We clear mined farmland under contract and build our own field machines. We need an unmanned tracked mine-clearing vehicle with a chain flail, run by radio, so nobody sits in the minefield. The threat is anti-personnel mines; it should take them at the flail and still drive home. We want 20 a year from our own plate and welding shop. Our lathe takes 1 m between centres, and at this number we won't make press tools or casting patterns.

It should beat a lane at least 2.1 m wide that also covers its own tracks, with the rotor at 600 rpm, while driving at up to 1 km/h. Depth has to be at least 120 mm. Some contracts ask for 200 mm, so get as near to that as you can. Between fields it should do 5 km/h, climb a 20° bank and hold itself there, with 300 mm clear under the belly. One filling of fuel has to last 6 hours at full power. If the radio link drops it must stop by itself, and someone standing beside it must be able to stop it too.

It travels on our low loader, so with the flail raised and the antenna folded keep it within 6.0 m long, 2.9 m wide, 2.6 m high and 11 t. Electrics are 24 V like the rest of our fleet. It'll live in dust and mud, far from a workshop. One mechanic must manage the daily checks without a crane, so no cover he has to lift for them over 15 kg. Worn flail parts must come off with hand tools.

The designer's answer:

**What the field asks of the machine**

1. **Load cases.** I carry 9.8 t as the mass estimate, or 96 kN. A 20° bank needs 33 kN, plus about 9 kN of rolling drag at 10%, so 42 kN of pull. At 600 rpm the rotor turns ten times a second. At 1 km/h the machine advances 28 mm a turn, less than a 60 mm hammer face.

**A lane wider than the tracks**

2. **Flails.** There are 36 at a pitch of 65 mm, each with a 60 mm face: 35 × 65 + 60 = 2,335 mm. The tracks are 300 wide and measure 2,300 over both. The lugs stand in opposite pairs on two helices, so that the pairs balance each other.

3. **Hammers.** Each is about 1.6 kg of case-hardened 16MnCr5 on five links of 12 mm chain. The stretched tip radius is 463 mm, which gives 29 m/s. The hammer pulls 1.6 × 62.8² × 0.41 m = 2.6 kN. Shoulder screws with all-metal lock nuts hold chain and hammer, so hand tools change them.

4. **Rotor drive.** Motors in line with the rotor, outside the arm plates, would reach 1,200 + 254 = 1,454 mm a side. That is 2.91 m before any hose, over the width limit. Two 80 cm³ motors at 300 bar would also give only 764 N m direct. I set them at the rear of the arms, inboard, and drive through 28:60 toothed belts. That gives 1.64 kN m before losses, rated 1.5 kN m, or 94 kW at the rotor.

5. **Rotor bearings.** Sealed spherical roller bearings of 90 mm bore carry it. The left one locates the rotor; the right one has 3 mm of float for heat and welding tolerance.

**Holding the depth**

6. **Skids or a held arm angle.** If the rams held the angle, every pitch of the hull would change the cut. I let the frame float on two skids instead. The hammers fill the lane, so skids beside the rotor must run outside it, at 1,234 mm from the centre line. Pinned legs give cuts of 100 or 135 mm. For 200 mm the sole would have to stand about 263 mm under the rotor axis, but with the arms that low the front leg's sleeve already reaches about 285 mm under it.

7. **Lift.** Two 90/50 rams work on a lever that is shortest, 224 mm, with the flail up. At 140 bar their rod sides give 2 × 61.6 kN × 0.224 = 27.6 kN m. An estimated 1.25 t of flail, even if it all hung at the rotor's 1.12 m, needs 13.7 kN m. Load-holding valves keep it up. For anyone working under it, a steel pin must also lock the raised frame to the hull.

**Ten wheels on rough ground**

8. **Sprung or rigid.** With wheels fixed to the hull, a ridge could put the whole 96 kN on two of them, 48 kN each. Trailing arms of 300 mm give 120 mm of wheel travel, and the front bar puts about 29 kN on its wheel at the steel stop. Only 80 mm lies between hull side and track, too narrow for coil springs that carry such a load. Torsion bars cross inside the hull instead. The right wheels stand 70 mm ahead so that the bars pass each other.

9. **Bars.** A bar is 1,371 mm long, so splined heads can't be turned on a 1 m lathe. I use sawn 36 mm hexagon of 42CrMo4 in hexagon sockets. At 224 N m a degree, the front bar sees 13° of wind-up plus 25° of travel: 8.5 kN m / (0.188 × 36³) = 970 MPa. It therefore needs 48 HRC, peening and presetting by a spring maker. The wind-up falls from 13° in front to 4° at the rear because the weight lies forward.

10. **Track drive.** Each 40:1 drive is rated 8.6 kN m on a 299 mm pitch radius, so two pull 57 kN against the 42 needed. At 320°/s the tracks run 6.0 km/h. Spring-applied brakes hold the machine on a bank.

**Hull, power and stopping**

11. **Hull.** Belly and nose are 20 mm wear steel of 450 HB, where blast and stones arrive. The sides are 16 mm S355 and the deck is 8 mm.

12. **Engine.** The rotor's 94 kW at about 75% efficiency takes 125 kW. The tracks at full rated pull and 1 km/h take about 23 kW, fans and charge pumps perhaps 20. A 180 kW diesel covers it. The two left tanks hold about 290 l above their outlets, with 5% left free for the fuel to expand; at 45 l/h that is 6.4 hours.

13. **Stop circuit.** The contact of the radio's fail-safe relay lies in series with two stop buttons in the coil of a relay that feeds the valves of pumps, brakes and rams. Any of them drops it: the pumps centre, the brakes close and the rams hold. Second contacts on the buttons stop the engine. Two 12 V batteries in series give 24 V.

14. **Dirt.** Cassette seals guard hubs and arm pivots. The belt casings are sealed and breathe through a filter.

**How it is made, at 20 a year**

- Hull, flail frame, arms and idlers: laser or flame-cut plate, bent on the brake and MAG welded. Wear steel is preheated. Bearing and bush seats are bored after welding.
- Hubs, spindles, pins and stubs: turned, all well under 1 m.
- Wheel discs: spun from 10 mm S355 over a former, which avoids a press tool.
- Rotor: sawn 245 × 12 tube with welded ends, whose seats are cut in line after welding; then balanced.
- Tyres: natural rubber, moulded on their rims.
- Bought: engine, pumps, motors, travel drives, rams, track chains, bearings, belts, dampers, cooler, radio and cameras.

**Order of assembly**

1. Weld the hull, bore its seats and paint it.
2. Fit bar anchors, arms, bars and dampers, then wheels, idlers, rollers, drives and sprockets. Jack the hull up and bolt the anchor levers in their working holes. Close the tracks with their last pins.
3. Lower in the power pack and cooler. Fit batteries, control box, cables and hoses.
4. Hang the rams on the nose. Build the flail aside, pin it to the nose and rams, connect its hoses and thread on the chain curtain.
5. Fit tanks, hatches, skirts and mast.

Hoses to the rotor leave the nose beside the lift axis, so lifting hardly draws on them. Five lids of about 9 kg open the daily service points. The engine hatch comes off on slings, for larger jobs on the power pack.

**Check against the brief**

- Transport size: met, about 5.5 × 2.6 × 2.3 m with the antenna folded.
- Mass 11 t: 9.8 t by estimate; to be confirmed on scales.
- Lane 2.1 m, covering the tracks: met at 2,335 mm, but with only 17 mm to spare a side and only when driving straight. Steering needs one more flail at each end: 37 × 65 + 60 = 2,465 mm, so 82 mm a side, on a machine about 2.7 m wide; with the rotor 3.1 m ahead of the tracks' middle, that covers bends down to 3.1² / (2 × 0.082) = 59 m radius, to be tested. Tighter turns must be kept to cleared ground.
- Depth 120 mm: met at the deep setting, 135 mm with new hammers. Depth 200 mm: missed; the front legs' sleeves would have to rise into the belt casings. The lift would have to reach lower too, as it ends with the rotor axis 249 mm up, which leaves the skids 263 − 249 = 14 mm to follow a hollow. The room for both and the rotor's power at that depth have to be worked out.
- 600 rpm: to be tested under load; the motors need 206 l/min and the pump displaces 228, which leaves about 10% for leakage in both. Working at 1 km/h in heavy soil: to be tested.
- 5 km/h: met, 6.0. A 20° bank: met on pull; grip and the brakes' hold to be tested.
- Belly clearance 300 mm: met, 341 under the sump cover's bolt heads.
- Six hours: 6.4 at full power by calculation, on level ground; to be tested.
- Surviving anti-personnel mines: to be tested.
- Stop on lost link and by hand: provided, though both buttons are on the stern, so someone beside the hull must step to a rear corner; each side wall needs a button too, in series with these; every path to be tested.
- 24 V: met. Covers: met for the daily lids, at 9 kg; cleaning the cooler by hand means lifting its 24 kg hatch, which must be split into two of about 12 kg. Hand tools: met for hammers, chains and skids; the rotor's lugs are welded on.

**What I have traded away**

- The skids run on ground that the flail hasn't beaten.
- The depth is set by re-pinning their legs by hand; the operator can't change it by radio.
- The idler has no recoil spring, so a stone in the track loads its spindle directly.
- The mast cameras are fixed; the operator turns the vehicle to aim them.
- With one skid carrying the flail, I estimate up to 342 MPa around its mounting, close to the yield of S355. That needs a strain-gauge test, and before it thicker plate there, to bring the estimate down to 345 / 1.5 = 230 MPa, as S355 over 16 mm thick yields at 345.

**A flail that nobody should work under yet**

None of the changes called for above is in the model that follows. All but those for 200 mm hold up its release.

design.py (build123d, millimetres) builds the pieces and their assembly, and ends with product, the parts list, where each made piece names the folder of its shop programs. Its other words: bodies: what moves as one, the first standing still; joins: how the copies of a body hold; joints: a tree, each at 0 in the pose drawn; stops: copies that meet at the end of a range; loops: pins that close a linkage; couples: gears, screws, belts and cables; rolls: how it runs on the floor; springs: their two ends; cables: drawn only; order: each copy with the way it comes from, and how far; show: about six seconds of the product at work; along: threaded on before the wire is fixed; bends: pressed aside as the other moves; digs: goes into the ground; yearly: how many are made in a year; spec: the ratings, loads, sizes and flows of such a product; drives: what moves each axis; tools: tool points with their payload. Part 1 of 5:

FILE: design.py
"""Unmanned tracked mine-clearing vehicle with a chain flail. +x to the rear, -y to the left, x = 0 at the first left road wheel."""
import functools
import math
from collections import namedtuple
from contextlib import contextmanager
from dataclasses import dataclass

from build123d import *


# Places across the vehicle (names in _W) are distances from the centre line; LEFT and RIGHT give their sign.
LEFT, RIGHT = SIDES = (-1, 1)
PITCH = {3: 0.5, 5: 0.8, 6: 1.0, 8: 1.25, 10: 1.5, 12: 1.75, 16: 2.0, 20: 2.5}
CLEAR = {3: 3.4, 5: 5.5, 6: 6.6, 8: 9, 10: 11, 12: 13.5, 16: 17.5, 20: 22}
WASHER, WIDE_WASHER = {6: (6.4, 12, 1.6), 8: (8.4, 16, 1.6)}, (10.5, 30, 2.5)  # ISO 7089; ISO 7093
CLINCH = (6.4, 0.9, 8.7, 2)  # clinch nut M5: shank and body

# ---- hull
ARMOUR, SIDE_T, PLATE, SHEET = 20, 16, 8, 6
NOSE_X, BROW_X, STERN_X = -820, -700, 3090
BELLY_Z, CHIN_Z, SPONSON_Z, SHELF_Z, CREASE_Z, BOX_Z, DECK_Z = 365, 530, 1055, 1158, 1325, 1512, 1576
BELLY_X, STERN_Z = (-420, 2780), (620, 760)
TUB_W, SIDE_W, WALL_W, HULL_W = 754, 770, 1232, 1240
DECK_X, STEP_X, REAR_STEP_X, TANKS_X = -682, (185, 212), (2515, 2560), (388, 2612)
GUARD_W, GUARD_SKIN = 360, ((-832, 760), (-832, 540), (-715, 425), (-470, 355))
BULKHEAD_X = 150
RAIL_W, RAIL_T, RAIL_X, RAIL_TOP = 520, 25, (-515, 2745), 520
FLOOR_Z = BELLY_Z + ARMOUR
BEARER, BEARER_X = (120, 1140, 25), (1250, 2050, 2700)
TRAY_X, TRAY_Z = (-300, 140), RAIL_TOP + PLATE
HATCH_LAP, HATCH_BOLT, GASKET_T, GASKET_GAP = 44, 8, 2, 1.6  # washers in the gaskets' holes keep the gap: 20% of squeeze
# Deck openings: from x, to x, half width, height, count of the bolts along x
OPENINGS = {"front": (-590, 110, 600, DECK_Z, 4), "engine": (470, 2380, 630, DECK_Z, 8), "cooler": (2630, 3020, 630, BOX_Z, 3)}
OPENING_R, NOSE_OPENING_R = 15, 200  # the two corners behind the nose lead the lift rams' load round into the hull sides
LID, LID_LAP, BAY_LID_X = (440, 420), 40, -450
LID_AT = {"front": ((-130, 270),), "engine": ((740, 300), (1400, -340))}  # over batteries and fuses, pumps and filter, air cleaner and dipstick
GRIP, GRIP_INSET, GRIP_X = (140, 90, 50), 60, {"front": (-240,), "engine": (700, 2150)}
SUMP_X, SUMP_HOLE, SUMP_PCD, SUMP_BOLTS = 1750, 140, 190, 6
SERVICE_HATCH, SERVICE_AT = (404, 180), (2848, 1253)
SKIRT_Z, SKIRT_X, SKIRT_PITCH, SKIRT_GAP = (728, 1052), 300, 915, 6
HANGER_BOLT, HANGER_T = (50, 30), 10
SKIRT_SCREW_X, SKIRT_SCREW_Z, SKIRT_NOSE_X, SKIRT_NOSE_SCREW_X = 30, (985, 875), -590, -735
TANK, TANK_T, TANK_GAP, TANK_LUG_X, TANK_LUG_Z = (1104, 468, BOX_Z - SHELF_Z), 4, 12, 400, 32
TANK_X = [sum(TANKS_X) / 2 + way * (TANK[0] + TANK_GAP) / 2 for way in (-1, 1)]
TANK_PORTS, TANK_FILLER, PORT, TEE = ((0, 60), (0, 290)), (-330, 40), (48, 60, 20), (70, 72)  # port: thread, socket, depth; tee: size, reach
NOSE_BOSSES = ((1160, 1272), (1160, 1362), (1160, 1540), (210, 1550))  # across, height
NOSE_HOSE_W, NOSE_HOSE_Z, RAM_HOSE_W, RAM_HOSE_Z = (35, 100), 650, (50, 110, 170), 1190  # the rotor's hoses leave beside the lift axis, so that lifting hardly draws on them
DRAIN_W, ROTOR_LEAD_W, RAM_LEAD_W, GROMMET_HOLE, BILGE_X = 160, 200, 420, {14: 20, 16: 26}, 1100
UNION = (38, 19, 26)  # ISO 8434-1 25S: across, bore, and how far each end stands out
BULKHEAD_PASSES = ((-560, 960, 200), (560, 960, 200), (0, 800, 180), (-250, 1380, 120), (250, 1380, 120))  # y, z, size
HANDLE = (160, 46, 20)
ROPE_D, ROPE_W, ROPE_Z, ROPE_CLAMP_X = 18, (1068, 1112), BOX_Z + 24, (585, 945, 1245, 1655, 1845)
REAR_LOOM = (2850, 1380)

# ---- running gear
TRACK_W, TRACK_HALF, LINK_PITCH, LINKS = 1000, 150, 110, 82
PIN_Z, PATH_OVER_PIN, KNUCKLE, HORN = 22, 18, 32, 60
GROUND_LINKS, GROUND_LEAD = 23, 105
WHEEL_X, STAGGER = (0, 550, 1080, 1705, 2330), {LEFT: 0, RIGHT: -70}  # the right wheels stand ahead, so that the torsion bars pass
WHEEL_D, RIM_D, TWIN_GAP, TWIN_HALF = 480, 432, 30, 135
WHEEL_Z = PIN_Z + PATH_OVER_PIN + WHEEL_D / 2
WHEEL_BOLTS, WHEEL_PCD, WHEEL_T = 8, 184, 10
Hub = namedtuple("Hub", "d bearing seal nut cap_pcd cap_screws")
WHEEL_HUB, IDLER_HUB = Hub(125, (50, 90, 25), (70, 95, 12), 45, 108, 5), Hub(145, (65, 100, 27), (80, 110, 12), 60, 126, 6)  # bearings 32210 and 33013
HUB_Z, HUB_FLANGE = (-75, 55), (222, 20)
HUB_W, IDLER_HUB_W = TRACK_W - WHEEL_T, TRACK_W + 14
TAPER_Z, SEAT_FILLET = (-62, 47), 1.5
ARM, ARM_DROP, ARM_BUMP, ARM_W, ARM_T, ARM_EYES = 300, 35, 25, 788, 40, (60, 52)
PIVOT_D, SPINDLE_ROOT, PIN_ROOT = 70, 60, 30
PIVOT_STUB = 16  # the shaft stands out of its arm for a fillet weld of 15 all round, after which the plug's thread is chased
EAR_AT, EAR_T = (170, 83), 12  # the damper's pin, along and across the arm
HEELED, REBOUND, HEEL, REBOUND_STOP = 2, 5, (110, 20, 225), (40, 84)  # the third arm drops by 5 degrees only, which keeps its wheel off the second; heel: length, tip, angle
HOUSING, HOUSING_W, BUSH = (110, 130), (630, 772), (80, 95, 50, 4)
PIVOT_SEAL, PIVOT_SEAL_W = (85, 100, 9), 777
BAR_FLATS, PLUG, LOCK_NUTS = 36, (48, 16), {45: (65, 10, 1.5), 60: (80, 11, 2), 65: (85, 12, 2)}
SOCKET, ANCHOR_D, ANCHOR_EYES, ANCHOR_WAY = 90, 64, (46, 22), {LEFT: 7, RIGHT: 182}
ANCHOR_HOLES, TRIM = (110, 142, 174), 2  # along the lever: the slack hole, the hole that winds the bar further by TRIM, the working hole
# A degree of wind-up is 224 N m, or 0.91 kN at the wheel. The sprung weight lies far forward, and these shares of it set the hull level
WIND_UP = (13, 13, 10, 7, 4)
SADDLE_W, NIPPLE_W = 640, 704
DAMPED, DAMPER_TOP, DAMPER_W, EYE = (0, 1, 4), (-170, 880), 806, (22, 46, 30)  # the dampers lie wholly inboard of the track
BUFFER, BUMP_CUP, BUMP_AT = (50, 80), (70, 5, 60), (266, 83)  # the rubber stands out of a steel cup, whose mouth, so far from the pivot, ends the arm's travel
SPROCKET_AT, TEETH, SPROCKET_PCD, SPROCKET_BOLTS = (-585, 670), 17, 240, 16
SPROCKET_R = LINK_PITCH / 2 / math.sin(math.pi / TEETH)
SPROCKET_HUB, DRUM_D, DISC_Z, RING_Z, GUARD_RING = (290, 160, 40), 490, (20, 32), (TRACK_HALF - 25, TRACK_HALF - 5), (640, TRACK_HALF + 18)
DRIVE_BODY, DRIVE_FLANGE, DRIVE_PCD, DRIVE_BOLTS, DRIVE_SEAT = 300, (380, 24), 342, 12, TRACK_W - SPROCKET_HUB[2] - SIDE_W
IDLER_D, IDLER_AT, IDLER_SPOKES, IDLER_WAVE = 560, (2880, 660), 8, ((-16, -1), (-5, 15), (5, 15), (16, -1))  # wave: angle, depth
SLIDE_X, SLIDE_HALF, SLIDE_T, SLIDE_TRAVEL, SLIDE_BOLTS = (-200, 185), 75, 50, 30, ((-140, -45), (-140, 45), (125, -45), (125, 45))
IDLER_ROOT, JACK_X, JACK_REACH, JACK_SCREW, LOCK_WASHER = 110, 2635, 25, 100, (21.4, 39, 3.4)
WEB_T, WEB_Z = 10, (-52, 30)
ROLLER_X, ROLLER_D, ROLLER_RIM, ROLLER_WIDTH = (735, 1925), 270, 245, 80

# ---- flail; the arms' own plane has its origin on the rotor axis, and x along their lower edge
LIFT_AT, LIFT_W, LIFT_RANGE = (-900, 640), 285, (-57, 1)
ROTOR_AT, ARM_RAISED = (-1798, 1305), 35
CASING_W, CASING_T, BREATHER_X = (1184, 1200, 1268, 1274), 8, 745
CASING_FLOOR, CASING_BEND = -155, (165, 100, 326)
CASING_TOP = ((937, 275), (712, 283), (-178, 150), (-198, CASING_FLOOR))
CASING_BACK = ((917, CASING_FLOOR), (1085, 60), (941, 269))
POSTS = ((-110, -135), (150, -135), (340, -135), (615, -135), (775, -135), (915, 250), (675, 255), (350, 207), (30, 160))
MOTOR_AT, TENSION_AT, TENSION_D = (840, 70), (660, 174), 125  # the roller takes the belt up to 2310
MOTOR_PILOT, MOTOR_PCD, MOTOR_FLANGE, MOTOR_SPLINE = 140, 180, 20, (40, 2, 18)  # flange ISO 3019-2, shaft DIN 5480 W40 x 2 x 18
PULLEY_TEETH, BELT_PITCH, BELT_W, BELT_T = (60, 28), 14, (1224, 1261), 5
PULLEY_D = [teeth * BELT_PITCH / math.pi - 2.8 for teeth in PULLEY_TEETH]
BEAM_AT, BEAM = (690, -45), (168, 12)
CHEEK_GAP, LIFT_PIN, RAM_PIN, PIN_HEAD, END_CAP_T = 62, 70, 50, (8, 10), 10  # head: how far it stands out, and its height
HOSE_SLOT_AT, HOSE_SLOT_SLOPE, HOSE_SLOT = (-1140, 745), -20, (80, 56)  # a hose's nut, 53 across its corners, passes
RAM_BASE, RAM_END, RAM = (-890, 1450), (-1075, 835), (90, 50, 110, 280)  # bore, rod, outside, stroke
RAM_VALVE = (420, 75)  # the load-holding valve, along and beside the barrel
SHIELD_SKIN, SHIELD_WING_Z = ((-1403, 885), (-1200, 1110), (-1200, 1320), (-1315, 1530), (-1255, 1550)), 1212
STAY_X, STAY_W, STAY_EYE, SHIELD_BOLT, EYE_NUT = -1078, 1225, 16, (1130, 1470), (30, 54, 26)
SKID_SKIN, SKID_T, SKID_WIDTH, SKID_TIP, SKID_W = ((-269, -225), (-209, -311), (243, -364), (370, -287)), 10, 90, 30, 1234
SKID_LEGS, LEG, SLEEVE, SLEEVE_LENGTHS, SKID_BOLT_DROPS = (-155, 205), (48.3, 5), (60.3, 5.6), (80, 125), (55, 107)
# The legs are pinned to the skid, so that their holes set both its height and its pitch. It is drawn stowed for travel. For work the rear leg is let out
# by three holes, for a cut of 100; or by two, with the front leg one hole in, for 135. The sole then meets the ground with its toe up by 2 or 0.5 degrees.
LEG_PITCH, LEG_HOLES, LEG_TOPS = 25, ((0, 1), (-3, -2, -1, 0)), (-27, -2)
SKID_PAD, SKID_PAD_X = (60, 25), ((-185, -125), (165, 295))  # width and thickness; each pad's ends, clear of the cover posts
SKID_PIN_Z, SKID_SLOT = 26, 8  # the pin's height over the sole; it lies at one end of its slot for travel and at the other for work
ROTOR_D, ROTOR_WALL, ROTOR_W, ROTOR_END_W = 245, 12, 1178, (1047, 1072)
ROTOR_BEARING, ROTOR_BEARING_W, HOUSING_PILOT, HOUSING_PCD = (90, 160, 48), 1124, 200, 236  # sealed bearing BS2-2218
HOUSING_FLANGE, BEARING_FLOAT, RETAINER_PCD, RETAINER_BOLTS = (268, 10), 3, 180, 6  # the left bearing locates the rotor, and the right one floats
STUB_PCD, STUB_BOLTS, STUB_END, STUB_END_W, STUB_KEY = 126, 8, 80, 1245, (22, 14, 70)
FLAILS, FLAIL_PITCH, FLAIL_STEP, FLAIL_PHASE = 36, 65, 20, 143  # the hammers beat a lane of 2335, and the tracks run on 2300
LUG_R, LUG_TIP, LUG_T, LUG_GAP, FLAIL_BOLT = 160, 21, 12, 16, 16
CHAIN, HAMMER = (12, 45, 17), (50, 60, 18, 95)  # wire, pitch, inner width; shank, face, above and below the bolt
CURTAIN_CHAIN, CURTAIN_AT, CURTAIN_BAYS, CURTAIN_BAY, CURTAIN_PER_BAY, CURTAIN_ROD = (8, 41, 13), (-1415, 835), 10, 228, 7, 12
CURTAIN_W = CURTAIN_BAYS * CURTAIN_BAY // 2 + 50

# ---- masts
MAST_X, MAST_Z, MAST_D, MAST_PLATE, MAST_BOLT = -96, (1712, 2152), 45, (130, 90, 8), (48, 30)
HEAD, HEAD_T, APERTURES = (210, 290, 84), 3, ((-108, 42), (-38, 30), (38, 30), (108, 42))
RANGER = (82, 105, 78)
ANTENNA_AT, ANTENNA_TOP, ANTENNA_LEAN, ANTENNA_BOLT, ANTENNA_STILT = (310, -640), 3545, 4.3, 40, 52
REAR_CAMERA_AT, CAMERA_LEAD_Z = (1175, 1265), 1133

# ---- power pack and electrics
ENGINE_AT, ENGINE_FOOT_W, MOUNT = (1150, 0, 830), 330, (100, 60)
SAE_3, SAE_C, SAE_B = (409.58, 428.6, 12), (127, 114.5), (101.6, 146)  # pilot, bolt circle or bolt spacing
SPLITTER_LENGTH, PUMP_PADS, AUX_PAD = 220, ((-255, 40), (255, 40), (0, 260)), (0, -90)
CAN_SHELF_Z, CLEANER_AT, SILENCER_AT, CAN_FOOT = 330, (560, -420), (540, 430), 350
COOLER_X, COOLER_FOOT_W, COOLER_EAR, COOLER_MOUNT, BAFFLE_X = (2642, 2922), 480, (606, 1400), (75, 40), 2932
COOLER_Z, LOOM_AT, KEY_LOOM_AT = RAIL_TOP + BEARER[2] + COOLER_MOUNT[1], (-700, 1330), (-700, 1290)
BATTERY, BATTERY_AT, BATTERY_POST_Y, BATTERY_PAD = (353, 175, 190), (-90, 320), 205, (3, 2.5)  # case EN 50342 L5; pad: free, squeezed
VALVES_AT, VALVE_BOLT = (-90, 10), (115, 55)
CONTROL_BOX, CONTROL_T, CONTROL_AT, CONTROL_FOOT, BOBBIN = (300, 400, 130), 3, (-100, -330), (118, 168), (30, 20)
BOARD, BOARD_AT, BOARD_PLUG_Y, STANDOFF = (160, 110, 1.6), (0, 95), 36, 10
CONTROLLER_AT, RADIO_AT, UNIT_SCREW_X = (0, -30), (0, -140), 90
GLAND_X, GLAND_Z, GLAND_D = (-110, -66, -22, 22, 66, 110), 95, 20
FUSE_BOX_AT, BOTTLE_AT, FILTER_AT, WALL_BOLT = (0, 1130), (-330, 700), (330, 700), 100
STOP_AT, KEY_AT, SWITCH_PLATE, SWITCH_X, CAN_MOUTH = (640, 1400), (-520, 1450), (84, 4), STERN_X + 2, 80
SILENCER, CLEANER = (250, 620), (270, 520)
EXHAUST_AT, EXHAUST_D = (660, 1100), 100  # the lagged tail pipe falls to the stern


# ================================================================ geometry

def polar(origin, radius, angle):
    return origin[0] + radius * math.cos(math.radians(angle)), origin[1] + radius * math.sin(math.radians(angle))


def heading(a, b):
    return math.degrees(math.atan2(b[1] - a[1], b[0] - a[0]))


def circle(pcd, count, start=0):
    return [polar((0, 0), pcd / 2, start + 360 * k / count) for k in range(count)]


def corners(x, y, about=(0, 0)):
    return [(about[0] + i * x, about[1] + j * y) for i in (-1, 1) for j in (-1, 1)]


def on_arm(point):
    """A point of the flail arms' plane, as x and z of the vehicle."""
    return polar(ROTOR_AT, math.hypot(*point), heading((0, 0), point) - ARM_RAISED)


@dataclass(frozen=True)
class Fold:
    """A bent strip: the corners of one skin, the thickness to the left of that skin, and the inner radius of each bend."""
    skin: tuple
    t: float
    r: object

    def turns(self):
        heads = [heading(a, b) for a, b in zip(self.skin, self.skin[1:])]
        radii = self.r if isinstance(self.r, tuple) else [self.r] * len(heads)
        return [((b - a + 180) % 360 - 180, r) for a, b, r in zip(heads, heads[1:], radii)]

    def legs(self, depth=0):
        """The straight stretches, at a depth under the skin."""
        backs = [0, *((r + self.t * (turn > 0)) * math.tan(math.radians(abs(turn)) / 2) for turn, r in self.turns()), 0]
        return [tuple(polar(polar(end, back, heading(a, b)), depth, heading(a, b) + 90) for end, back in ((a, backs[k]), (b, -backs[k + 1])))
                for k, (a, b) in enumerate(zip(self.skin, self.skin[1:]))]

    def corner(self, k, depth):
        """Where the legs at corner k would meet, at a depth under the skin."""
        turn = self.turns()[k - 1][0]
        return polar(self.skin[k], depth / math.cos(math.radians(turn / 2)), heading(*self.skin[k - 1:k + 1]) + 90 + turn / 2)

    def trace(self, depth=0):
        """Draws the strip's line at that depth into the open BuildLine, and gives its two ends."""
        legs, last = self.legs(depth), None
        for a, b in legs:
            if last:
                TangentArc(last @ 1, a, tangent=last % 1)
            last = Line(a, b)
        return legs[0][0], legs[-1][1]

    def section(self):
        with BuildSketch(Plane.XZ) as section:
            with BuildLine():
                for a, b in zip(self.trace(), self.trace(self.t)):
                    Line(a, b)
            make_face()
        return section.sketch


def outline(points, mode=Mode.ADD):
    """A polygon in the open sketch; a third number rounds that corner."""
    flat = [p[:2] for p in points]
    if sum(a[0] * b[1] - a[1] * b[0] for a, b in zip(flat, flat[1:] + flat[:1])) < 0:
        flat.reverse()
    with BuildSketch(mode=Mode.PRIVATE) as shape:
        Polygon(*flat, align=None)
        for point in points:
            if len(point) > 2:
                fillet(shape.vertices().sort_by_distance((*point[:2], 0))[0], point[2])
    add(shape.sketch, mode=mode)


def half(points):
    """Half the section of a turned piece, as radius and z; a third number chamfers that corner."""
    cut = []
    for before, point, after in zip(points[-1:] + points, points, points[1:] + points[:1]):
        cut += [polar(point, point[2], heading(point, near)) for near in (before, after)] if len(point) > 2 else [point]
    with BuildSketch(Plane.XZ) as section:
        outline(cut)
    return section.sketch


def holes(points, d):
    with Locations(*points):
        Circle(d / 2, mode=Mode.SUBTRACT)


def block(x, y, z, mode=Mode.ADD):
    with Locations((sum(x) / 2, sum(y) / 2, sum(z) / 2)):
        return Box(abs(x[1] - x[0]), abs(y[1] - y[0]), abs(z[1] - z[0]), mode=mode)


def boss(points, way, d, length, mode=Mode.ADD):
    with Locations(*(Plane(point, z_dir=way).location for point in points)):
        Cylinder(d / 2, length, align=(Align.CENTER, Align.CENTER, Align.MIN), mode=mode)


def bore(points, way, d, length):
    boss(points, way, d, length, Mode.SUBTRACT)


def tapped(points, way, d, depth):
    """Blind threads; the core hole goes three pitches deeper."""
    bore(points, way, d, depth)
    bore(points, way, round(d - PITCH[d], 1), depth + 3 * PITCH[d])


def at_z(points, z):
    return [(x, y, z) for x, y in points]


def ring(inside, outside, z0, z1):
    return half([(inside / 2, z0), (outside / 2, z0), (outside / 2, z1), (inside / 2, z1)])


X, Y, Z = Vector(1, 0, 0), Vector(0, 1, 0), Vector(0, 0, 1)
BELLY = Fold(((NOSE_X, SPONSON_Z), (NOSE_X, CHIN_Z), (BELLY_X[0], BELLY_Z), (BELLY_X[1], BELLY_Z), (STERN_X, STERN_Z[0]), (STERN_X, STERN_Z[1])), ARMOUR, 60)
NOSE = Fold(((BROW_X, DECK_Z), (NOSE_X, CREASE_Z), (NOSE_X, SPONSON_Z)), ARMOUR, 60)
DECK = Fold(((STERN_X, BOX_Z), (REAR_STEP_X[1], BOX_Z), (REAR_STEP_X[0], DECK_Z), (DECK_X, DECK_Z)), PLATE, 18)
BAY_ROOF = Fold(((TANKS_X[0], SPONSON_Z + PLATE), (TANKS_X[0], BOX_Z), (STEP_X[1], BOX_Z), (STEP_X[0], DECK_Z), (DECK_X, DECK_Z)), PLATE, 18)
REAR_BOX = Fold(((STERN_X, SPONSON_Z + PLATE), (STERN_X, BOX_Z), (TANKS_X[1], BOX_Z), (TANKS_X[1], SHELF_Z - PLATE)), PLATE, 18)
DRIVE_GUARD = Fold(GUARD_SKIN, 12, 36)
TANK_SHELL = Fold(((TANK[1] / 2, 0), (TANK[1] / 2, TANK[2]), (-TANK[1] / 2, TANK[2]), (-TANK[1] / 2, 0)), TANK_T, 5)
TANK_FLOOR = Fold(((-TANK[0] / 2, TANK[2] - TANK_T), (-TANK[0] / 2, 0), (TANK[0] / 2, 0), (TANK[0] / 2, TANK[2] - TANK_T)), TANK_T, 5)
HANGER = Fold(((0, SKIRT_SCREW_Z[1] - 20), (0, SPONSON_Z), (-75, SPONSON_Z)), HANGER_T, 15)
WHEEL_DISC = Fold(((WHEEL_HUB.d / 2 + 0.2, 0), (128, 0), (172, TWIN_GAP), (RIM_D / 2, TWIN_GAP), (RIM_D / 2, TWIN_HALF)), WHEEL_T, 2 * WHEEL_T)
SHIELD = Fold(SHIELD_SKIN[::-1], PLATE, (24, 350, 24))
SKID = Fold(SKID_SKIN, SKID_T, 30)
CASING_RIM = Fold(CASING_TOP, CASING_T, (CASING_BEND[1], CASING_BEND[0]))
CASING_END = Fold(CASING_BACK, CASING_T, CASING_BEND[2])
HEAD_HOOD = Fold(((HEAD[1] / 2, 0), (HEAD[1] / 2, HEAD[2]), (-HEAD[1] / 2, HEAD[2]), (-HEAD[1] / 2, 0)), HEAD_T, 4)
HEAD_TRAY = Fold(((-HEAD[0] / 2 + 20, HEAD[2] - HEAD_T), (-HEAD[0] / 2 + 20, 0), (HEAD[0] / 2, 0), (HEAD[0] / 2, HEAD[2] - HEAD_T)), HEAD_T, 4)
CONTROL_TUB = Fold(tuple((way * (CONTROL_BOX[0] / 2 + out), z) for way in (-1, 1) for out, z in ((36, CONTROL_BOX[2] - CONTROL_T), (0, CONTROL_BOX[2] - CONTROL_T), (0, 0))[::-way]), CONTROL_T, 4)


def wheels(side):
    return [(x + STAGGER[side], WHEEL_Z) for x in WHEEL_X]


def pivots(side):
    return [polar(wheel, -ARM, -ARM_DROP) for wheel in wheels(side)]


def damper_tops(side):
    return {k: (wheels(side)[k][0] + DAMPER_TOP[0], DAMPER_TOP[1]) for k in DAMPED}


def damper_foot(pivot):
    return polar(pivot, math.hypot(*EAR_AT), heading((0, 0), EAR_AT) - ARM_DROP)


def rebound_stop(side):
    length, tip, angle = HEEL
    return polar(polar(pivots(side)[HEELED], length, angle - ARM_DROP - REBOUND), tip + REBOUND_STOP[0] / 2, angle - ARM_DROP - REBOUND - 60)


def tangents(rounds):
    """For a band that runs to the left round these centres and radii: the direction from each centre to where the band leaves it."""
    return [heading(a, b) - math.degrees(math.acos((r - s) / math.dist(a, b))) for (a, r), (b, s) in zip(rounds, rounds[1:] + rounds[:1])]


def track_line(side, centre):
    """The line of the track pins, from the front end of the ground run, with the idler at that centre."""
    start = (wheels(side)[0][0] - GROUND_LEAD, PIN_Z)
    rounds = [(start, 0), ((start[0] + GROUND_LINKS * LINK_PITCH, PIN_Z), 0),
              (centre, math.hypot(IDLER_D / 2 + PATH_OVER_PIN, LINK_PITCH / 2)), (SPROCKET_AT, SPROCKET_R)]
    leaves = tangents(rounds)
    return [polar(about, r, leaves[k - 1] + (leaves[k] - leaves[k - 1]) % 360 * i / 300) for k, (about, r) in enumerate(rounds) for i in range(301 if r else 1)]


def track_pins(side, centre):
    line = track_line(side, centre) * 2
    pins, k = [line[0]], 0
    while len(pins) <= LINKS:
        while math.dist(line[k + 1], pins[-1]) < LINK_PITCH - 1e-6:
            k += 1
        way, back = (Vector(line[k + 1]) - Vector(line[k])).normalized(), Vector(line[k]) - Vector(pins[-1])
        pins.append(tuple(Vector(line[k]) + way * (math.sqrt(way.dot(back) ** 2 - back.dot(back) + LINK_PITCH ** 2) - way.dot(back)))[:2])
    return pins


@functools.cache
def idler_at(side):
    """Where the jack screw has pushed the idler when that track is taut."""
    slack, taut = IDLER_AT[0] - SLIDE_TRAVEL, IDLER_AT[0] + SLIDE_TRAVEL
    for _ in range(30):
        middle = (slack + taut) / 2
        pins = track_pins(side, (middle, IDLER_AT[1]))
        slack, taut = (middle, taut) if pins[-1][0] > pins[0][0] else (slack, middle)
    return slack, IDLER_AT[1]


def rollers(side):
    """The return rollers just carry the upper run."""
    pins = track_pins(side, idler_at(side))
    spans = [next((a, b) for a, b in zip(pins, pins[1:]) if b[0] <= x < a[0]) for x in ROLLER_X]
    return [(x, a[1] + (b[1] - a[1]) * (x - a[0]) / (b[0] - a[0]) - PATH_OVER_PIN - ROLLER_D / 2) for x, (a, b) in zip(ROLLER_X, spans)]


def hatch_bolts(name):
    x0, x1, w, _, count = OPENINGS[name]
    x0, x1, w = x0 - HATCH_LAP / 2, x1 + HATCH_LAP / 2, w + HATCH_LAP / 2
    return [(x0 + (x1 - x0) * k / (count - 1), side * w) for k in range(count) for side in SIDES] + [(x, side * w / 3) for x in (x0, x1) for side in SIDES]


def hatch_grips(name):
    return [(x, side * (OPENINGS[name][2] - GRIP_INSET)) for x in GRIP_X[name] for side in SIDES]


def grip_holes(points):
    with Locations(*points):
        RectangleRounded(GRIP[0] + 1, GRIP[1] + 1, 20, mode=Mode.SUBTRACT)


def lid_opening():
    """What is cut out under a service lid."""
    with BuildSketch() as opening:
        RectangleRounded(LID[0] - 2 * LID_LAP, LID[1] - 2 * LID_LAP, 15)
        with Locations(*LID_BOLTS):
            Circle(HATCH_BOLT / 2)
    return opening.sketch


LID_BOLTS = corners((LID[0] - LID_LAP) / 2, (LID[1] - LID_LAP) / 2)
SERVICE_SCREWS = [(i * (SERVICE_HATCH[0] / 2 - 14), j * (SERVICE_HATCH[1] / 2 - 14)) for i in (-1, 0, 1) for j in (-1, 0, 1) if i or j]
SKIRT_JOINTS = [SKIRT_X + k * SKIRT_PITCH for k in range(4)]
MAST_CABLE_AT, MAST_CABLE_Z = (MAST_X + 170, 0), MAST_Z[0] + 55
LID_SCREWS = [(i * (CONTROL_BOX[0] / 2 + 24), j * (CONTROL_BOX[1] / 2 - 20)) for i in (-1, 1) for j in (-1, 0, 1)]
BOARD_HOLES = [(i * (BOARD[0] / 2 - 5), j * (BOARD[1] / 2 - 5)) for i in (-1, 0, 1) for j in (-1, 1)]
BOARD_SCREWS = [(BOARD_AT[0] + x, BOARD_AT[1] + y) for x, y in BOARD_HOLES]
UNIT_SCREWS = [(i * UNIT_SCREW_X, y) for _, y in (CONTROLLER_AT, RADIO_AT) for i in (-1, 1)]
HOOD_SCREWS = corners(60, 70, (8, 0))
RANGER_SCREWS = corners(0, 35, (-30, 0))[:2]


# ================================================================ hull

def make_belly():
    with BuildPart() as belly:
        extrude(BELLY.section(), TUB_W, both=True)
        bore([(NOSE_X, side * w, NOSE_HOSE_Z) for side in SIDES for w in NOSE_HOSE_W], X, UNION[0] + 0.4, ARMOUR)  # rotor hoses
        bore([(NOSE_X, side * DRAIN_W, NOSE_HOSE_Z) for side in SIDES], X, GROMMET_HOLE[16], ARMOUR)
        bore([(NOSE_X, -ROTOR_LEAD_W, NOSE_HOSE_Z)], X, GLAND_D, ARMOUR)
        bore([(BILGE_X, 0, BELLY_Z)], Z, GLAND_D, ARMOUR)  # drain
        bore([(SUMP_X, 0, BELLY_Z)], Z, SUMP_HOLE, ARMOUR)
        bore([(SUMP_X + x, y, BELLY_Z) for x, y in circle(SUMP_PCD, SUMP_BOLTS)], Z, 12, ARMOUR)
    return belly.part


def make_sump_cover():  # under the engine's drain plug
    with BuildPart() as cover:
        with BuildSketch():
            Circle(SUMP_PCD / 2 + 25)
            holes(circle(SUMP_PCD, SUMP_BOLTS), CLEAR[12])
        extrude(amount=SIDE_T)
    return cover.part


def make_nose():
    with BuildPart() as nose:
        extrude(NOSE.section(), WALL_W, both=True)
        bore([(NOSE_X, side * w, RAM_HOSE_Z) for side in SIDES for w in RAM_HOSE_W], X, GROMMET_HOLE[16], ARMOUR)  # ram hoses
        bore([(NOSE_X, side * RAM_LEAD_W, RAM_HOSE_Z) for side in SIDES], X, GLAND_D, ARMOUR)
    return nose.part


def make_hull_side(side):
    back = NOSE.legs(ARMOUR)
    with BuildPart() as plate:
        with BuildSketch():
            outline([(GUARD_SKIN[0][0], SPONSON_Z), *GUARD_SKIN[1:], (BELLY_X[1] + 4, GUARD_SKIN[-1][1]), (STERN_X, STERN_Z[0] - 12), (STERN_X, BOX_Z),
                     (REAR_STEP_X[1], BOX_Z), (REAR_STEP_X[0], DECK_Z), (DECK_X, DECK_Z), back[0][0], back[0][1], back[1][0], back[1][1]])
            holes(pivots(side), HOUSING[0] + 0.4)
            holes(rollers(side), SPINDLE_ROOT + 0.4)
            holes(damper_tops(side).values(), PIN_ROOT + 0.4)
            holes([rebound_stop(side)], REBOUND_STOP[0] + 0.4)
            with Locations(IDLER_AT):
                holes(SLIDE_BOLTS, CLEAR[20])
            holes([(x + dx, SHELF_Z + dz) for x in TANK_X for dx, dz in TANK_PORTS], PORT[1] + 2)
            holes([REAR_LOOM], GLAND_D)
            holes([(x + way * TANK_LUG_X, BOX_Z + TANK_LUG_Z) for x in TANK_X for way in (-1, 1)], 12)
            with Locations(SPROCKET_AT):
                Circle(DRIVE_BODY / 2 + 0.3, mode=Mode.SUBTRACT)
                holes(circle(DRIVE_PCD, DRIVE_BOLTS, 15), 16)
        extrude(amount=SIDE_T)
    return plate.part


def make_stern():
    """Drawn as y and z."""
    with BuildPart() as plate:
        with BuildSketch():
            outline([(-TUB_W, STERN_Z[1]), (TUB_W, STERN_Z[1]), (TUB_W, BOX_Z - PLATE), (-TUB_W, BOX_Z - PLATE)])
            with Locations((0, 1120)), GridLocations(360, 50, 3, 11):  # outlet of the cooling air
                SlotOverall(320, 34, mode=Mode.SUBTRACT)
            holes([(side * STOP_AT[0], STOP_AT[1]) for side in SIDES] + [KEY_AT], 60)
            holes([EXHAUST_AT], EXHAUST_D + 4)
        extrude(amount=10)
    return plate.part


def make_switch_plate():  # its hole and notch are those of IEC 60947-5-1
    with BuildPart() as plate:
        with BuildSketch():
            RectangleRounded(SWITCH_PLATE[0], SWITCH_PLATE[0], 8)
            holes([(0, 0)], 22.5)
            with Locations((0, 11)):
                Rectangle(3.3, 4, mode=Mode.SUBTRACT)
        extrude(amount=SWITCH_PLATE[1])
    return plate.part


def make_deck():
    with BuildPart() as deck:
        extrude(DECK.section(), TUB_W, both=True)
        for name, (x0, x1, w, z, _) in OPENINGS.items():
            ahead = NOSE_OPENING_R if name == "front" else OPENING_R
            with BuildSketch(Plane.XY.offset(z)):
                outline([(x0, -w, ahead), (x1, -w, OPENING_R), (x1, w, OPENING_R), (x0, w, ahead)])
            extrude(amount=-PLATE, mode=Mode.SUBTRACT)
            bore(at_z(hatch_bolts(name), z), -Z, HATCH_BOLT, PLATE)
        bore(at_z(corners(ANTENNA_BOLT, ANTENNA_BOLT, ANTENNA_AT), DECK_Z), -Z, 8, PLATE)
        bore([(*ANTENNA_AT, DECK_Z)], -Z, GLAND_D, PLATE)
    return deck.part


def make_hatch(name):
    x0, x1, w, _, _ = OPENINGS[name]
    with BuildPart() as hatch:
        with BuildSketch():
            with Locations(((x0 + x1) / 2, 0)):
                RectangleRounded(x1 - x0 + 2 * HATCH_LAP, 2 * (w + HATCH_LAP), 20)
            holes(hatch_bolts(name), CLEAR[HATCH_BOLT] + 1)
            if name == "front":
                holes([MAST_CABLE_AT], GLAND_D)
            else:  # air grille
                with Locations(((x0 + BAFFLE_X) / 2 if name == "cooler" else x1 - 350, 0)), GridLocations(44, 340, 6 if name == "cooler" else 14, 3):
                    SlotOverall(300, 22, rotation=90, mode=Mode.SUBTRACT)
            if name == "cooler":  # hand holes
                with Locations(*(((x0 + BAFFLE_X) / 2, side * (w - GRIP_INSET)) for side in SIDES)):
                    SlotOverall(130, 40, mode=Mode.SUBTRACT)
            else:
                grip_holes(hatch_grips(name))
                with Locations(*LID_AT[name]):
                    add(lid_opening(), mode=Mode.SUBTRACT)
        extrude(amount=SHEET)
    return hatch.part


def make_front_gasket():
    x0, x1, w, _, _ = OPENINGS["front"]
    with BuildPart() as gasket:
        with BuildSketch():
            with Locations(((x0 + x1) / 2, 0)):
                RectangleRounded(x1 - x0 + 2 * HATCH_LAP, 2 * (w + HATCH_LAP), 20)
                RectangleRounded(x1 - x0, 2 * w, OPENING_R, mode=Mode.SUBTRACT)
            holes(hatch_bolts("front"), WASHER[HATCH_BOLT][1] + 1)
        extrude(amount=GASKET_T)
    return gasket.part


def make_service_lid():
    with BuildPart() as lid:
        with BuildSketch():
            RectangleRounded(*LID, 15)
            holes(LID_BOLTS, CLEAR[HATCH_BOLT] + 1)
            grip_holes([(0, 0)])
        extrude(amount=SHEET)
    return lid.part


def make_lid_gasket():
    with BuildPart() as gasket:
        with BuildSketch():
            RectangleRounded(*LID, 15)
            add(lid_opening(), mode=Mode.SUBTRACT)
            holes(LID_BOLTS, WASHER[HATCH_BOLT][1] + 1)
        extrude(amount=GASKET_T)
    return gasket.part


def make_bulkhead():
    """Drawn as y and z"""
    with BuildPart() as plate:
        with BuildSketch():
            outline([(-TUB_W, FLOOR_Z), (TUB_W, FLOOR_Z), (TUB_W, DECK_Z - PLATE), (-TUB_W, DECK_Z - PLATE)])
            with Locations(*((side * (RAIL_W - 7), FLOOR_Z) for side in SIDES)):
                RectangleRounded(106, 2 * (RAIL_TOP - FLOOR_Z + 15), 10, mode=Mode.SUBTRACT)
            for y, z, d in BULKHEAD_PASSES:
                holes([(y, z)], d)
            holes([(y + way * WALL_BOLT, z) for y, z in (FUSE_BOX_AT, BOTTLE_AT, FILTER_AT) for way in (-1, 1)], 8)
        extrude(amount=PLATE)
    return plate.part


def make_cooler_baffle():
    """Keeps the hot air behind the cooler from coming round to its fans. Drawn as y and z"""
    w, low, step = TUB_W - RAIL_T - 2, 522, IDLER_AT[1] + SLIDE_HALF + 2
    with BuildPart() as baffle:
        with BuildSketch():
            outline([(-w, low), (w, low), (w, step), (TUB_W, step), (TUB_W, BOX_Z - PLATE), (-TUB_W, BOX_Z - PLATE), (-TUB_W, step), (-w, step)])
            with Locations((0, COOLER_Z + 470)):
                RectangleRounded(1080, 820, 20, mode=Mode.SUBTRACT)
            holes([LOOM_AT, KEY_LOOM_AT], GLAND_D)
            holes([(side * COOLER_EAR[0], COOLER_EAR[1]) for side in SIDES], CLEAR[12] + 1)
            holes([EXHAUST_AT], EXHAUST_D + 4)
        extrude(amount=SHEET)
    return baffle.part


def make_anchor_rail(side, backing=False):
    """The floor beam that holds the far ends of the other side's torsion bars; its backing stops them"""
    with BuildPart() as rail:
        with BuildSketch():
            low, top = FLOOR_Z + 12 * backing, RAIL_TOP - 12 * backing
            outline([(RAIL_X[0], low + 49), (RAIL_X[0] + 120, low), (RAIL_X[1], low), (RAIL_X[1], top), (RAIL_X[0], top)])
            holes(pivots(side), BAR_FLATS + 9)
            if not backing:
                holes(pivots(-side), ANCHOR_D + 0.4)
                holes([polar(pivot, r, ANCHOR_WAY[-side] - turn) for pivot, wind in zip(pivots(-side), WIND_UP) for r, turn in zip(ANCHOR_HOLES, (0, wind + TRIM, wind))], 20)
        extrude(amount=SHEET if backing else RAIL_T)
    return rail.part


def make_saddle():
    """Origin on an arm housing, whose inner end it ties to the floor"""
    floor = FLOOR_Z - pivots(LEFT)[0][1]
    with BuildPart() as saddle:
        with BuildSketch():
            outline([(-75, floor), (75, floor), (72, -5), (-72, -5)])
            holes([(0, 0)], HOUSING[0] + 0.2)
        extrude(amount=ARMOUR)
    return saddle.part


def make_bearer():
    with BuildPart() as bearer:
        with BuildSketch():
            RectangleRounded(*BEARER[:2], 10)
            for w, d in ((ENGINE_FOOT_W, 16), (COOLER_FOOT_W, 12)):
                holes([(0, side * w) for side in SIDES], d)
        extrude(amount=BEARER[2])
    return bearer.part


def make_tray():
    with BuildPart() as tray:
        with BuildSketch():
            with Locations((sum(TRAY_X) / 2, 0)):
                RectangleRounded(TRAY_X[1] - TRAY_X[0], BEARER[1], 10)
            holes(corners(*CONTROL_FOOT, CONTROL_AT), 8)
            holes(corners(*VALVE_BOLT, VALVES_AT), 8)
        extrude(amount=PLATE)
    return tray.part


def make_drive_guard():
    with BuildPart() as guard:
        extrude(DRIVE_GUARD.section(), (TUB_W - GUARD_W) / 2, both=True)
    return guard.part


def make_guard_cheek():
    a, b = BELLY.legs()[1]
    with BuildPart() as cheek:
        with BuildSketch():
            outline([a, polar(GUARD_SKIN[1], 75, heading(*GUARD_SKIN[1:3])), *GUARD_SKIN[2:], polar(b, -25, heading(a, b))])
        extrude(amount=10)
    return cheek.part


def make_strip(length, width, t):
    with BuildPart() as strip:
        with BuildSketch():
            Rectangle(length, width)
        extrude(amount=t)
    return strip.part


def make_sponson_floor():
    """x as on the vehicle, y = 0 on the hull side."""
    with BuildPart() as floor:
        with BuildSketch():
            outline([(NOSE_X + ARMOUR, 0), (STERN_X, 0), (STERN_X, WALL_W - SIDE_W), (NOSE_X + ARMOUR, WALL_W - SIDE_W)])
            holes([(x + way * HANGER_BOLT[1], HULL_W - HANGER_BOLT[0] - SIDE_W) for x in SKIRT_JOINTS for way in (-1, 1)], 8)
        extrude(amount=PLATE / 2, both=True)
    return floor.part


def make_tank_shelf():
    return make_strip(TANKS_X[1] - TANKS_X[0], WALL_W - SIDE_W, PLATE)


def make_tank_divider():
    return make_strip(TANK[2] - 140, HULL_W - SIDE_W, PLATE)


def make_tank_keeper(length):
    return make_strip(length, 60, PLATE)


def make_nose_visor():
    return make_strip(60, 280, 10)


def make_bay_roof():
    with BuildPart() as roof:
        extrude(BAY_ROOF.section(), (WALL_W - SIDE_W) / 2, both=True)
        extrude(Pos(BAY_LID_X, 0, DECK_Z) * lid_opening(), PLATE, dir=-Z, mode=Mode.SUBTRACT)
    return roof.part


def make_rear_box(side):
    y = side * (REAR_CAMERA_AT[0] - (WALL_W + SIDE_W) / 2)
    with BuildPart() as box:
        extrude(REAR_BOX.section(), (WALL_W - SIDE_W) / 2, both=True)
        bore([(STERN_X, y, REAR_CAMERA_AT[1] + way * 55) for way in (-1, 1)], -X, 8, PLATE)
        bore([(STERN_X, y, CAMERA_LEAD_Z)], -X, GLAND_D, PLATE)
    return box.part


def make_outer_wall():
    with BuildPart() as wall:
        with BuildSketch():
            outline([(NOSE_X, SPONSON_Z), (STERN_X + 40, SPONSON_Z), (STERN_X + 40, SPONSON_Z + 30), (STERN_X, SHELF_Z), (STERN_X, BOX_Z), (TANKS_X[1], BOX_Z),
                     (TANKS_X[1], SHELF_Z), (TANKS_X[0], SHELF_Z), (TANKS_X[0], BOX_Z), (STEP_X[1], BOX_Z), (STEP_X[0], DECK_Z), (BROW_X, DECK_Z), (NOSE_X, CREASE_Z)])
            with Locations(SERVICE_AT):
                RectangleRounded(SERVICE_HATCH[0] - 60, SERVICE_HATCH[1] - 60, 10, mode=Mode.SUBTRACT)
                holes(SERVICE_SCREWS, 8)
        extrude(amount=PLATE)
    return wall.part


def make_service_hatch():
    with BuildPart() as hatch:
        with BuildSketch():
            RectangleRounded(*SERVICE_HATCH, 5)
            holes(SERVICE_SCREWS, CLEAR[8])
        extrude(amount=4)
    return hatch.part


def make_skirt(kind):
    """x = 0 at the joint ahead of the plate; the front plate ends at the first joint."""
    low, top = SKIRT_Z
    edge, nose = SKIRT_GAP / 2, -SKIRT_X
    shape, screws = {
        "front": ([(nose + NOSE_X, top, 3), (nose + SKIRT_NOSE_X, low, 3), (-edge, low), (-edge, top)], [-SKIRT_SCREW_X]),
        "middle": ([(edge, top), (edge, low), (SKIRT_PITCH - edge, low), (SKIRT_PITCH - edge, top)], [SKIRT_SCREW_X, SKIRT_PITCH - SKIRT_SCREW_X]),
        "tail": ([(edge, top), (edge, low), (100, low, 3), (240, low + 52, 3), (202, top, 3)], [SKIRT_SCREW_X])}[kind]
    with BuildPart() as skirt:
        with BuildSketch():
            outline(shape)
            holes([(x, z) for x in screws for z in SKIRT_SCREW_Z] + [(nose + SKIRT_NOSE_SCREW_X, SKIRT_SCREW_Z[0])] * (kind == "front"), CLEAR[10] + 1)
        extrude(amount=SHEET)
    return skirt.part


def make_skirt_hanger():
    """x = 0 behind the skirt, +x outboard; it unbolts, so that the idler can come off"""
    with BuildPart() as hanger:
        extrude(HANGER.section(), SKIRT_SCREW_X + 20, both=True)
        bore([(0, way * SKIRT_SCREW_X, z) for way in (-1, 1) for z in SKIRT_SCREW_Z], -X, 10, HANGER_T)
        bore([(-HANGER_BOLT[0], way * HANGER_BOLT[1], SPONSON_Z) for way in (-1, 1)], -Z, CLEAR[8], HANGER_T)
    return hanger.part


def make_skirt_tab():
    low = SKIRT_SCREW_Z[0] - 20
    with BuildPart() as tab:
        with BuildSketch():
            outline([(-20, SPONSON_Z), (-20, low, 15), (20, low, 15), (20, SPONSON_Z)])
            holes([(0, SKIRT_SCREW_Z[0])], 10)
        extrude(amount=12)
    return tab.part


def make_lifting_eye():
    """Stands on x = 0 and reaches toward -x."""
    with BuildPart() as eye:
        with BuildSketch():
            outline([(0, -35), (0, 40), (-140, 40, 15), (-140, 5, 15), (-105, -35, 15)])
            holes([(-95, 5)], 28)
        extrude(amount=ARMOUR)
    return eye.part


def make_nose_boss():
    with BuildPart() as stud:
        revolve(half([(0, 0), (20, 0), (20, 26, 3), (0, 26)]))
        tapped([(0, 0, 26)], -Z, 10, 15)
    return stud.part


def make_handle():
    span, high, radius = HANDLE
    with BuildPart() as handle:
        with BuildLine(Plane.XZ) as line:
            FilletPolyline((-span / 2, 0), (-span / 2, high), (span / 2, high), (span / 2, 0), radius=radius)
        with BuildSketch():
            with Locations((-span / 2, 0)):
                Circle(5)
        sweep(path=line.wire())
    return handle.part


def make_tank_shell():
    """Its length lies along y; +x is the wall toward the hull."""
    with BuildPart() as shell:
        extrude(TANK_SHELL.section(), TANK[0] / 2, both=True)
        bore([(TANK[1] / 2, y, z) for y, z in TANK_PORTS], -X, PORT[1] + 0.2, TANK_T)
        bore([(TANK_FILLER[1], TANK_FILLER[0], TANK[2])], -Z, 70, TANK_T)
    return shell.part


def make_tank_floor():
    with BuildPart() as floor:
        extrude(TANK_FLOOR.section(), TANK[1] / 2 - TANK_T, both=True)
        for way in (-1, 1):  # the corners clear the shell's bends
            with BuildSketch(Plane.YZ):
                w, z = way * (TANK[1] / 2 - TANK_T), TANK[2] - TANK_T
                outline([(w, z), (w - way * 4, z), (w, z - 4)])
            extrude(amount=TANK[0], both=True, mode=Mode.SUBTRACT)
    return floor.part


def make_tank_lug():
    with BuildPart() as lug:
        with BuildSketch():
            outline([(-35, 0), (35, 0), (25, TANK_LUG_Z + 22, 12), (-25, TANK_LUG_Z + 22, 12)])
            holes([(0, TANK_LUG_Z)], CLEAR[12] + 1)
        extrude(amount=ARMOUR)
    return lug.part


def make_rope_clamp():
    """The two strands of the tow rope lie in it."""
    y, z = (ROPE_W[1] - ROPE_W[0]) / 2, ROPE_Z - BOX_Z
    with BuildPart() as clamp:
        with BuildSketch():
            outline([(-y - z, 0), (y + z, 0), (y + z, 2 * z, 15), (-y - z, 2 * z, 15)])
            holes([(side * y, z) for side in SIDES], ROPE_D + 2)
        extrude(amount=12)
    return clamp.part


# ================================================================ running gear

def make_arm_housing():
    """z = 0 on the outer face of the hull side. It is bored after welding"""
    z0, z1, mouth = (w - SIDE_W for w in (*HOUSING_W, PIVOT_SEAL_W + PIVOT_SEAL[2]))
    with BuildPart() as housing:
        revolve(half([(BUSH[0] / 2, z0, 1), (HOUSING[0] / 2, z0, 1), (HOUSING[0] / 2, 0), (HOUSING[1] / 2, 0), (HOUSING[1] / 2, mouth, 1), (PIVOT_SEAL[1] / 2, mouth, 1),
                      (PIVOT_SEAL[1] / 2, z1), (BUSH[0] / 2, z1, 1)]))
        bore([(0, 0, NIPPLE_W - SIDE_W)], X, 8, HOUSING[0])
    return housing.part


def make_bush(inside, outside, flange, length, t):
    """z = 0 under the flange. It has 0.09 of press, which closes the bore by as much"""
    r, seat = (inside + 0.1) / 2, (outside + 0.09) / 2
    with BuildPart() as bush:
        revolve(half([(r, -length, 0.5), (seat, -length, 1), (seat, 0), (flange / 2, 0), (flange / 2, t), (r, t, 0.5)]))
    return bush.part


def make_arm_bush():
    return make_bush(PIVOT_D, *BUSH)


def make_lift_bush():
    return make_bush(LIFT_PIN, BUSH[0], BUSH[1], 22, 5)


PIVOT_ENDS = (HOUSING_W[0] - BUSH[3] - 0.3 - ARM_W, HOUSING_W[1] + BUSH[3] + 0.3 - ARM_W, ARM_T + PIVOT_STUB)  # nut seat, collar and outer end


def make_pivot_shaft():
    """z = 0 on the road arm's inner face"""
    seat, collar, end = PIVOT_ENDS
    r, hexagon = PIVOT_D / 2 - 0.05, end - PLUG[1] - 4
    with BuildPart() as shaft:
        revolve(half([(22, seat - 18), (32.5, seat - 18, 1.5), (32.5, seat - 4), (31, seat - 4), (31, seat), (r, seat, 1), (r, collar), (PIVOT_SEAL[0] / 2, collar, 1), (PIVOT_SEAL[0] / 2, 0),
                      (r, 0), (r, end, 1), (PLUG[0] / 2, end), (PLUG[0] / 2, hexagon), (BAR_FLATS / 2, hexagon), (BAR_FLATS / 2, hexagon - SOCKET), (22, hexagon - SOCKET)]))
        with BuildSketch(Plane.XY.offset(hexagon)):
            RegularPolygon(BAR_FLATS / 2 + 0.1, 6, major_radius=False)
        extrude(amount=-SOCKET, mode=Mode.SUBTRACT)
    return shaft.part


BAR_LENGTH = ARM_W + PIVOT_ENDS[2] - PLUG[1] + RAIL_W + RAIL_T - 2

def make_torsion_bar():  # hexagon bar in place of a round one with splined heads, which is too long for the lathe
    """Tempered to 48 HRC."""
    with BuildPart() as bar:
        with BuildSketch():
            RegularPolygon(BAR_FLATS / 2, 6, major_radius=False)
        extrude(amount=-BAR_LENGTH)
    return bar.part


def make_anchor_sleeve():
    with BuildPart() as sleeve:
        revolve(half([(BAR_FLATS / 2, 0), (ANCHOR_D / 2, 0, 1.5), (ANCHOR_D / 2, SOCKET, 1), (BAR_FLATS / 2, SOCKET, 1)]))
        with BuildSketch():
            RegularPolygon(BAR_FLATS / 2 + 0.1, 6, major_radius=False)
        extrude(amount=SOCKET, mode=Mode.SUBTRACT)
    return sleeve.part


def lever(length, root, tip):
    """Two round ends and their tangents, in the open sketch."""
    lean, eyes = math.degrees(math.acos((root - tip) / length)), (((0, 0), root), ((length, 0), tip))
    outline([polar(*eyes[k], way * lean) for k, way in ((0, 1), (0, -1), (1, -1), (1, 1))])
    with BuildSketch(mode=Mode.PRIVATE) as ends:
        for centre, radius in eyes:
            with Locations(centre):
                Circle(radius)
    add(ends.sketch)


def make_anchor_lever():
    with BuildPart() as anchor:
        with BuildSketch():
            lever(ANCHOR_HOLES[-1], *ANCHOR_EYES)
            holes([(0, 0)], ANCHOR_D + 0.2)
            holes([(r, 0) for r in ANCHOR_HOLES], 20.5)
        extrude(amount=RAIL_T)
    return anchor.part


def make_road_arm(heeled=False):
    """Its striker lies flat on the bump stop at the end of the travel"""
    (x, z), reach = BUMP_AT, BUMP_CUP[0] / 2 + 3
    tip = polar((0, 0), ARM, ARM_BUMP - ARM_DROP)
    with BuildPart() as arm:
        with BuildSketch():
            lever(ARM, *ARM_EYES)
            with Locations(Rot(0, 0, ARM_DROP - ARM_BUMP)):
                outline([(x - reach, tip[1]), tip, polar(tip, ARM_EYES[1], 20), (x + reach, z, 3), (x - reach, z, 3)])
            if heeled:
                with Locations(Rot(0, 0, HEEL[2])):
                    lever(HEEL[0], ARM_EYES[0], HEEL[1])
            for along, d in ((0, PIVOT_D), (ARM, SPINDLE_ROOT)):
                holes([(along, 0)], d)
        extrude(amount=ARM_T)
    return arm.part


def make_arm_ear():
    """Origin on the arm's pivot. It lies on the arm's inner face, and carries the damper's pin."""
    x, _ = EAR_AT
    with BuildPart() as ear:
        with BuildSketch():
            outline([(x - 50, 0, 5), (x + 50, 0, 5), polar(EAR_AT, 30, 15), polar(EAR_AT, 30, 165)])
            with Locations(EAR_AT):
                Circle(30)
            holes([EAR_AT], PIN_ROOT + 0.2)
        extrude(amount=EAR_T)
    return ear.part


def make_rebound_stop():
    with BuildPart() as stop:
        boss([(0, 0, 0)], Z, *REBOUND_STOP)
    return stop.part


def round_seat(shaft, r, z):
    """Rounds the corner between a bearing's seat and its shoulder, in the open part."""
    fillet(shaft.edges().filter_by(GeomType.CIRCLE).sort_by_distance((r, 0, z))[0], SEAT_FILLET)


def make_spindle(hub, shoulder, root, d=SPINDLE_ROOT):
    """z = 0 as on the hub; its root, d across, is welded in a plate whose face lies at shoulder"""
    (back, front), r, nut, relief = TAPER_Z, hub.bearing[0] / 2, hub.nut / 2, hub.nut / 2 - LOCK_NUTS[hub.nut][2] + 0.25
    cone = [(d / 2 + 5, HUB_Z[0] - 45), (hub.seal[0] / 2, HUB_Z[0] - 12)] if d > SPINDLE_ROOT else []
    with BuildPart() as spindle:
        revolve(half([(0, shoulder - root), (d / 2 - 0.05, shoulder - root, 1), (d / 2 - 0.05, shoulder), (d / 2 + 5, shoulder), *cone,
                      (hub.seal[0] / 2, back, 1), (r, back), (r, front - 3, 1), (relief, front - 3), (relief, front), (nut, front), (nut, front + 14, 1.5), (0, front + 14)]))
        round_seat(spindle, r, back)
    return spindle.part


def make_wheel_spindle():
    return make_spindle(WHEEL_HUB, ARM_W + ARM_T - HUB_W, ARM_T + 8)


def make_idler_spindle():
    return make_spindle(IDLER_HUB, SIDE_W + SLIDE_T - IDLER_HUB_W, SLIDE_T - 8, IDLER_ROOT)


def make_roller_spindle():
    return make_spindle(WHEEL_HUB, SIDE_W - IDLER_HUB_W, SIDE_T + 8)


def make_idler_slide():
    """Origin on the idler; its slots take up one link's pitch of track"""
    with BuildPart() as slide:
        with BuildSketch():
            with Locations((sum(SLIDE_X) / 2, 0)):
                RectangleRounded(SLIDE_X[1] - SLIDE_X[0], 2 * SLIDE_HALF, 35)
            holes([(0, 0)], IDLER_ROOT + 1)
            with Locations(*SLIDE_BOLTS):
                SlotOverall(2 * SLIDE_TRAVEL + CLEAR[20], CLEAR[20], mode=Mode.SUBTRACT)
        extrude(amount=SLIDE_T)
    return slide.part


def make_idler_doubler():
    """Takes the slide's bolts inside the hull; one corner is cut off for the belly"""
    front, rear = SLIDE_BOLTS[0][0] - 35, SLIDE_BOLTS[-1][0] + 35
    with BuildPart() as doubler:
        with BuildSketch():
            outline([(front, -SLIDE_HALF, 25), (rear - 48, -SLIDE_HALF), (rear, 40 - SLIDE_HALF), (rear, SLIDE_HALF, 25), (front, SLIDE_HALF, 25)])
            holes(SLIDE_BOLTS, 20)
        extrude(amount=RAIL_T)
    return doubler.part


def make_jack_block():
    """Stands on x = 0"""
    with BuildPart() as jack:
        with BuildSketch():
            outline([(0, -50), (2 * JACK_REACH + 4, -28, 10), (2 * JACK_REACH + 4, 28, 10), (0, 50)])
            holes([(JACK_REACH, 0)], 20)
        extrude(amount=RAIL_T / 2, both=True)
    return jack.part


def cup_seat(hub):
    """The cups turn with the hub, so they are pressed in."""
    return hub.bearing[1] - 0.08


def cap_screws(hub):
    return circle(hub.cap_pcd, hub.cap_screws)


def make_hub(hub, flanged=False):
    """z = 0 on the face that the road wheel's discs lie on. Idlers and rollers have a collar between their webs in place of the flange, and are bored after welding."""
    (z0, z1), r, seat, rib = HUB_Z, hub.d / 2, cup_seat(hub) / 2, hub.bearing[1] / 2 - 5
    back, front, (_, seal, seal_t) = TAPER_Z[0] + hub.bearing[2], TAPER_Z[1] - hub.bearing[2], hub.seal
    d, low, high = (HUB_FLANGE[0], -HUB_FLANGE[1], 0) if flanged else (hub.d + 10, *WEB_Z)
    with BuildPart() as part:
        revolve(half([(seal / 2, z0, 1), (r, z0, 2), (r, low), (d / 2, low, 1), (d / 2, high, 1), (r, high), (r, z1, 1), (seat, z1, 1), (seat, front),
                      (rib, front), (rib, back), (seat, back), (seat, z0 + seal_t, 1), (seal / 2, z0 + seal_t)]))
        tapped(at_z(cap_screws(hub), z1), -Z, 8, 15)
        if flanged:
            bore(at_z(circle(WHEEL_PCD, WHEEL_BOLTS, 22.5), 0), -Z, 16, HUB_FLANGE[1])
    return part.part


def make_hub_cap(hub):
    r = LOCK_NUTS[hub.nut][0] / 2 + 3.5
    with BuildPart() as cap:
        revolve(half([(0, 26), (r, 26), (r, 0), (hub.d / 2, 0), (hub.d / 2, 8, 1), (r + 6, 8), (r + 6, 27), (r + 2, 32), (r - 8, 35), (0, 35)]))
        bore(at_z(cap_screws(hub), 0), Z, CLEAR[8], 8)
    return cap.part


def make_wheel_disc():
    with BuildPart() as disc:
        revolve(WHEEL_DISC.section())
        bore(at_z(circle(WHEEL_PCD, WHEEL_BOLTS, 22.5), 0), Z, CLEAR[16], WHEEL_T)
    return disc.part


def make_tyre(inside, outside, z0, z1):
    draft = (outside - inside) / 16
    with BuildPart() as tyre:
        revolve(half([(inside / 2, z0), (outside / 2, z0 + draft, 4), (outside / 2, z1 - draft, 4), (inside / 2, z1)]))
    return tyre.part


def make_wheel_tyre():
    """Its inner edge is bonded round the start of the rim's bend."""
    with BuildPart() as tyre:
        add(make_tyre(RIM_D - 4, WHEEL_D, TWIN_GAP + 20, TWIN_HALF - 2))
        add(make_wheel_disc(), mode=Mode.SUBTRACT)
    return tyre.part


def make_roller_tyre():
    return make_tyre(ROLLER_RIM, ROLLER_D, 2, ROLLER_WIDTH - 2)


def make_ring(inside, outside, height):
    with BuildPart() as band:
        revolve(ring(inside, outside, 0, height))
    return band.part


def make_idler_rim():
    return make_ring(IDLER_D - 2 * PLATE, IDLER_D, TWIN_HALF - TWIN_GAP)


def make_idler_outer_rim():
    """Its free edge dips over each window of the web."""
    top = TWIN_HALF - TWIN_GAP
    with BuildPart() as dip:
        for x in (IDLER_D / 2 - 30, IDLER_D / 2 + 10):
            with BuildSketch(Plane.YZ.offset(x)):
                outline([(x * math.tan(math.radians(angle)), top - depth) for angle, depth in IDLER_WAVE])
        loft(ruled=True)
    with BuildPart() as rim:
        add(make_idler_rim())
        with PolarLocations(0, IDLER_SPOKES, 180 / IDLER_SPOKES):
            add(dip.part, mode=Mode.SUBTRACT)
    return rim.part


def make_idler_web():
    with BuildPart() as web:
        with BuildSketch():
            Circle(IDLER_D / 2 - PLATE - 0.2)
            holes([(0, 0)], IDLER_HUB.d + 0.4)
            with PolarLocations(0, IDLER_SPOKES, 180 / IDLER_SPOKES):
                outline([(178, -28, 8), (250, -56, 8), (250, 56, 8), (178, 28, 8)], Mode.SUBTRACT)
            with PolarLocations(154, 1, 90 - 180 / IDLER_SPOKES):  # turned over each bolt of the slide, this slot lets a socket through
                SlotOverall(140, 48, mode=Mode.SUBTRACT)
        extrude(amount=WEB_T)
    return web.part
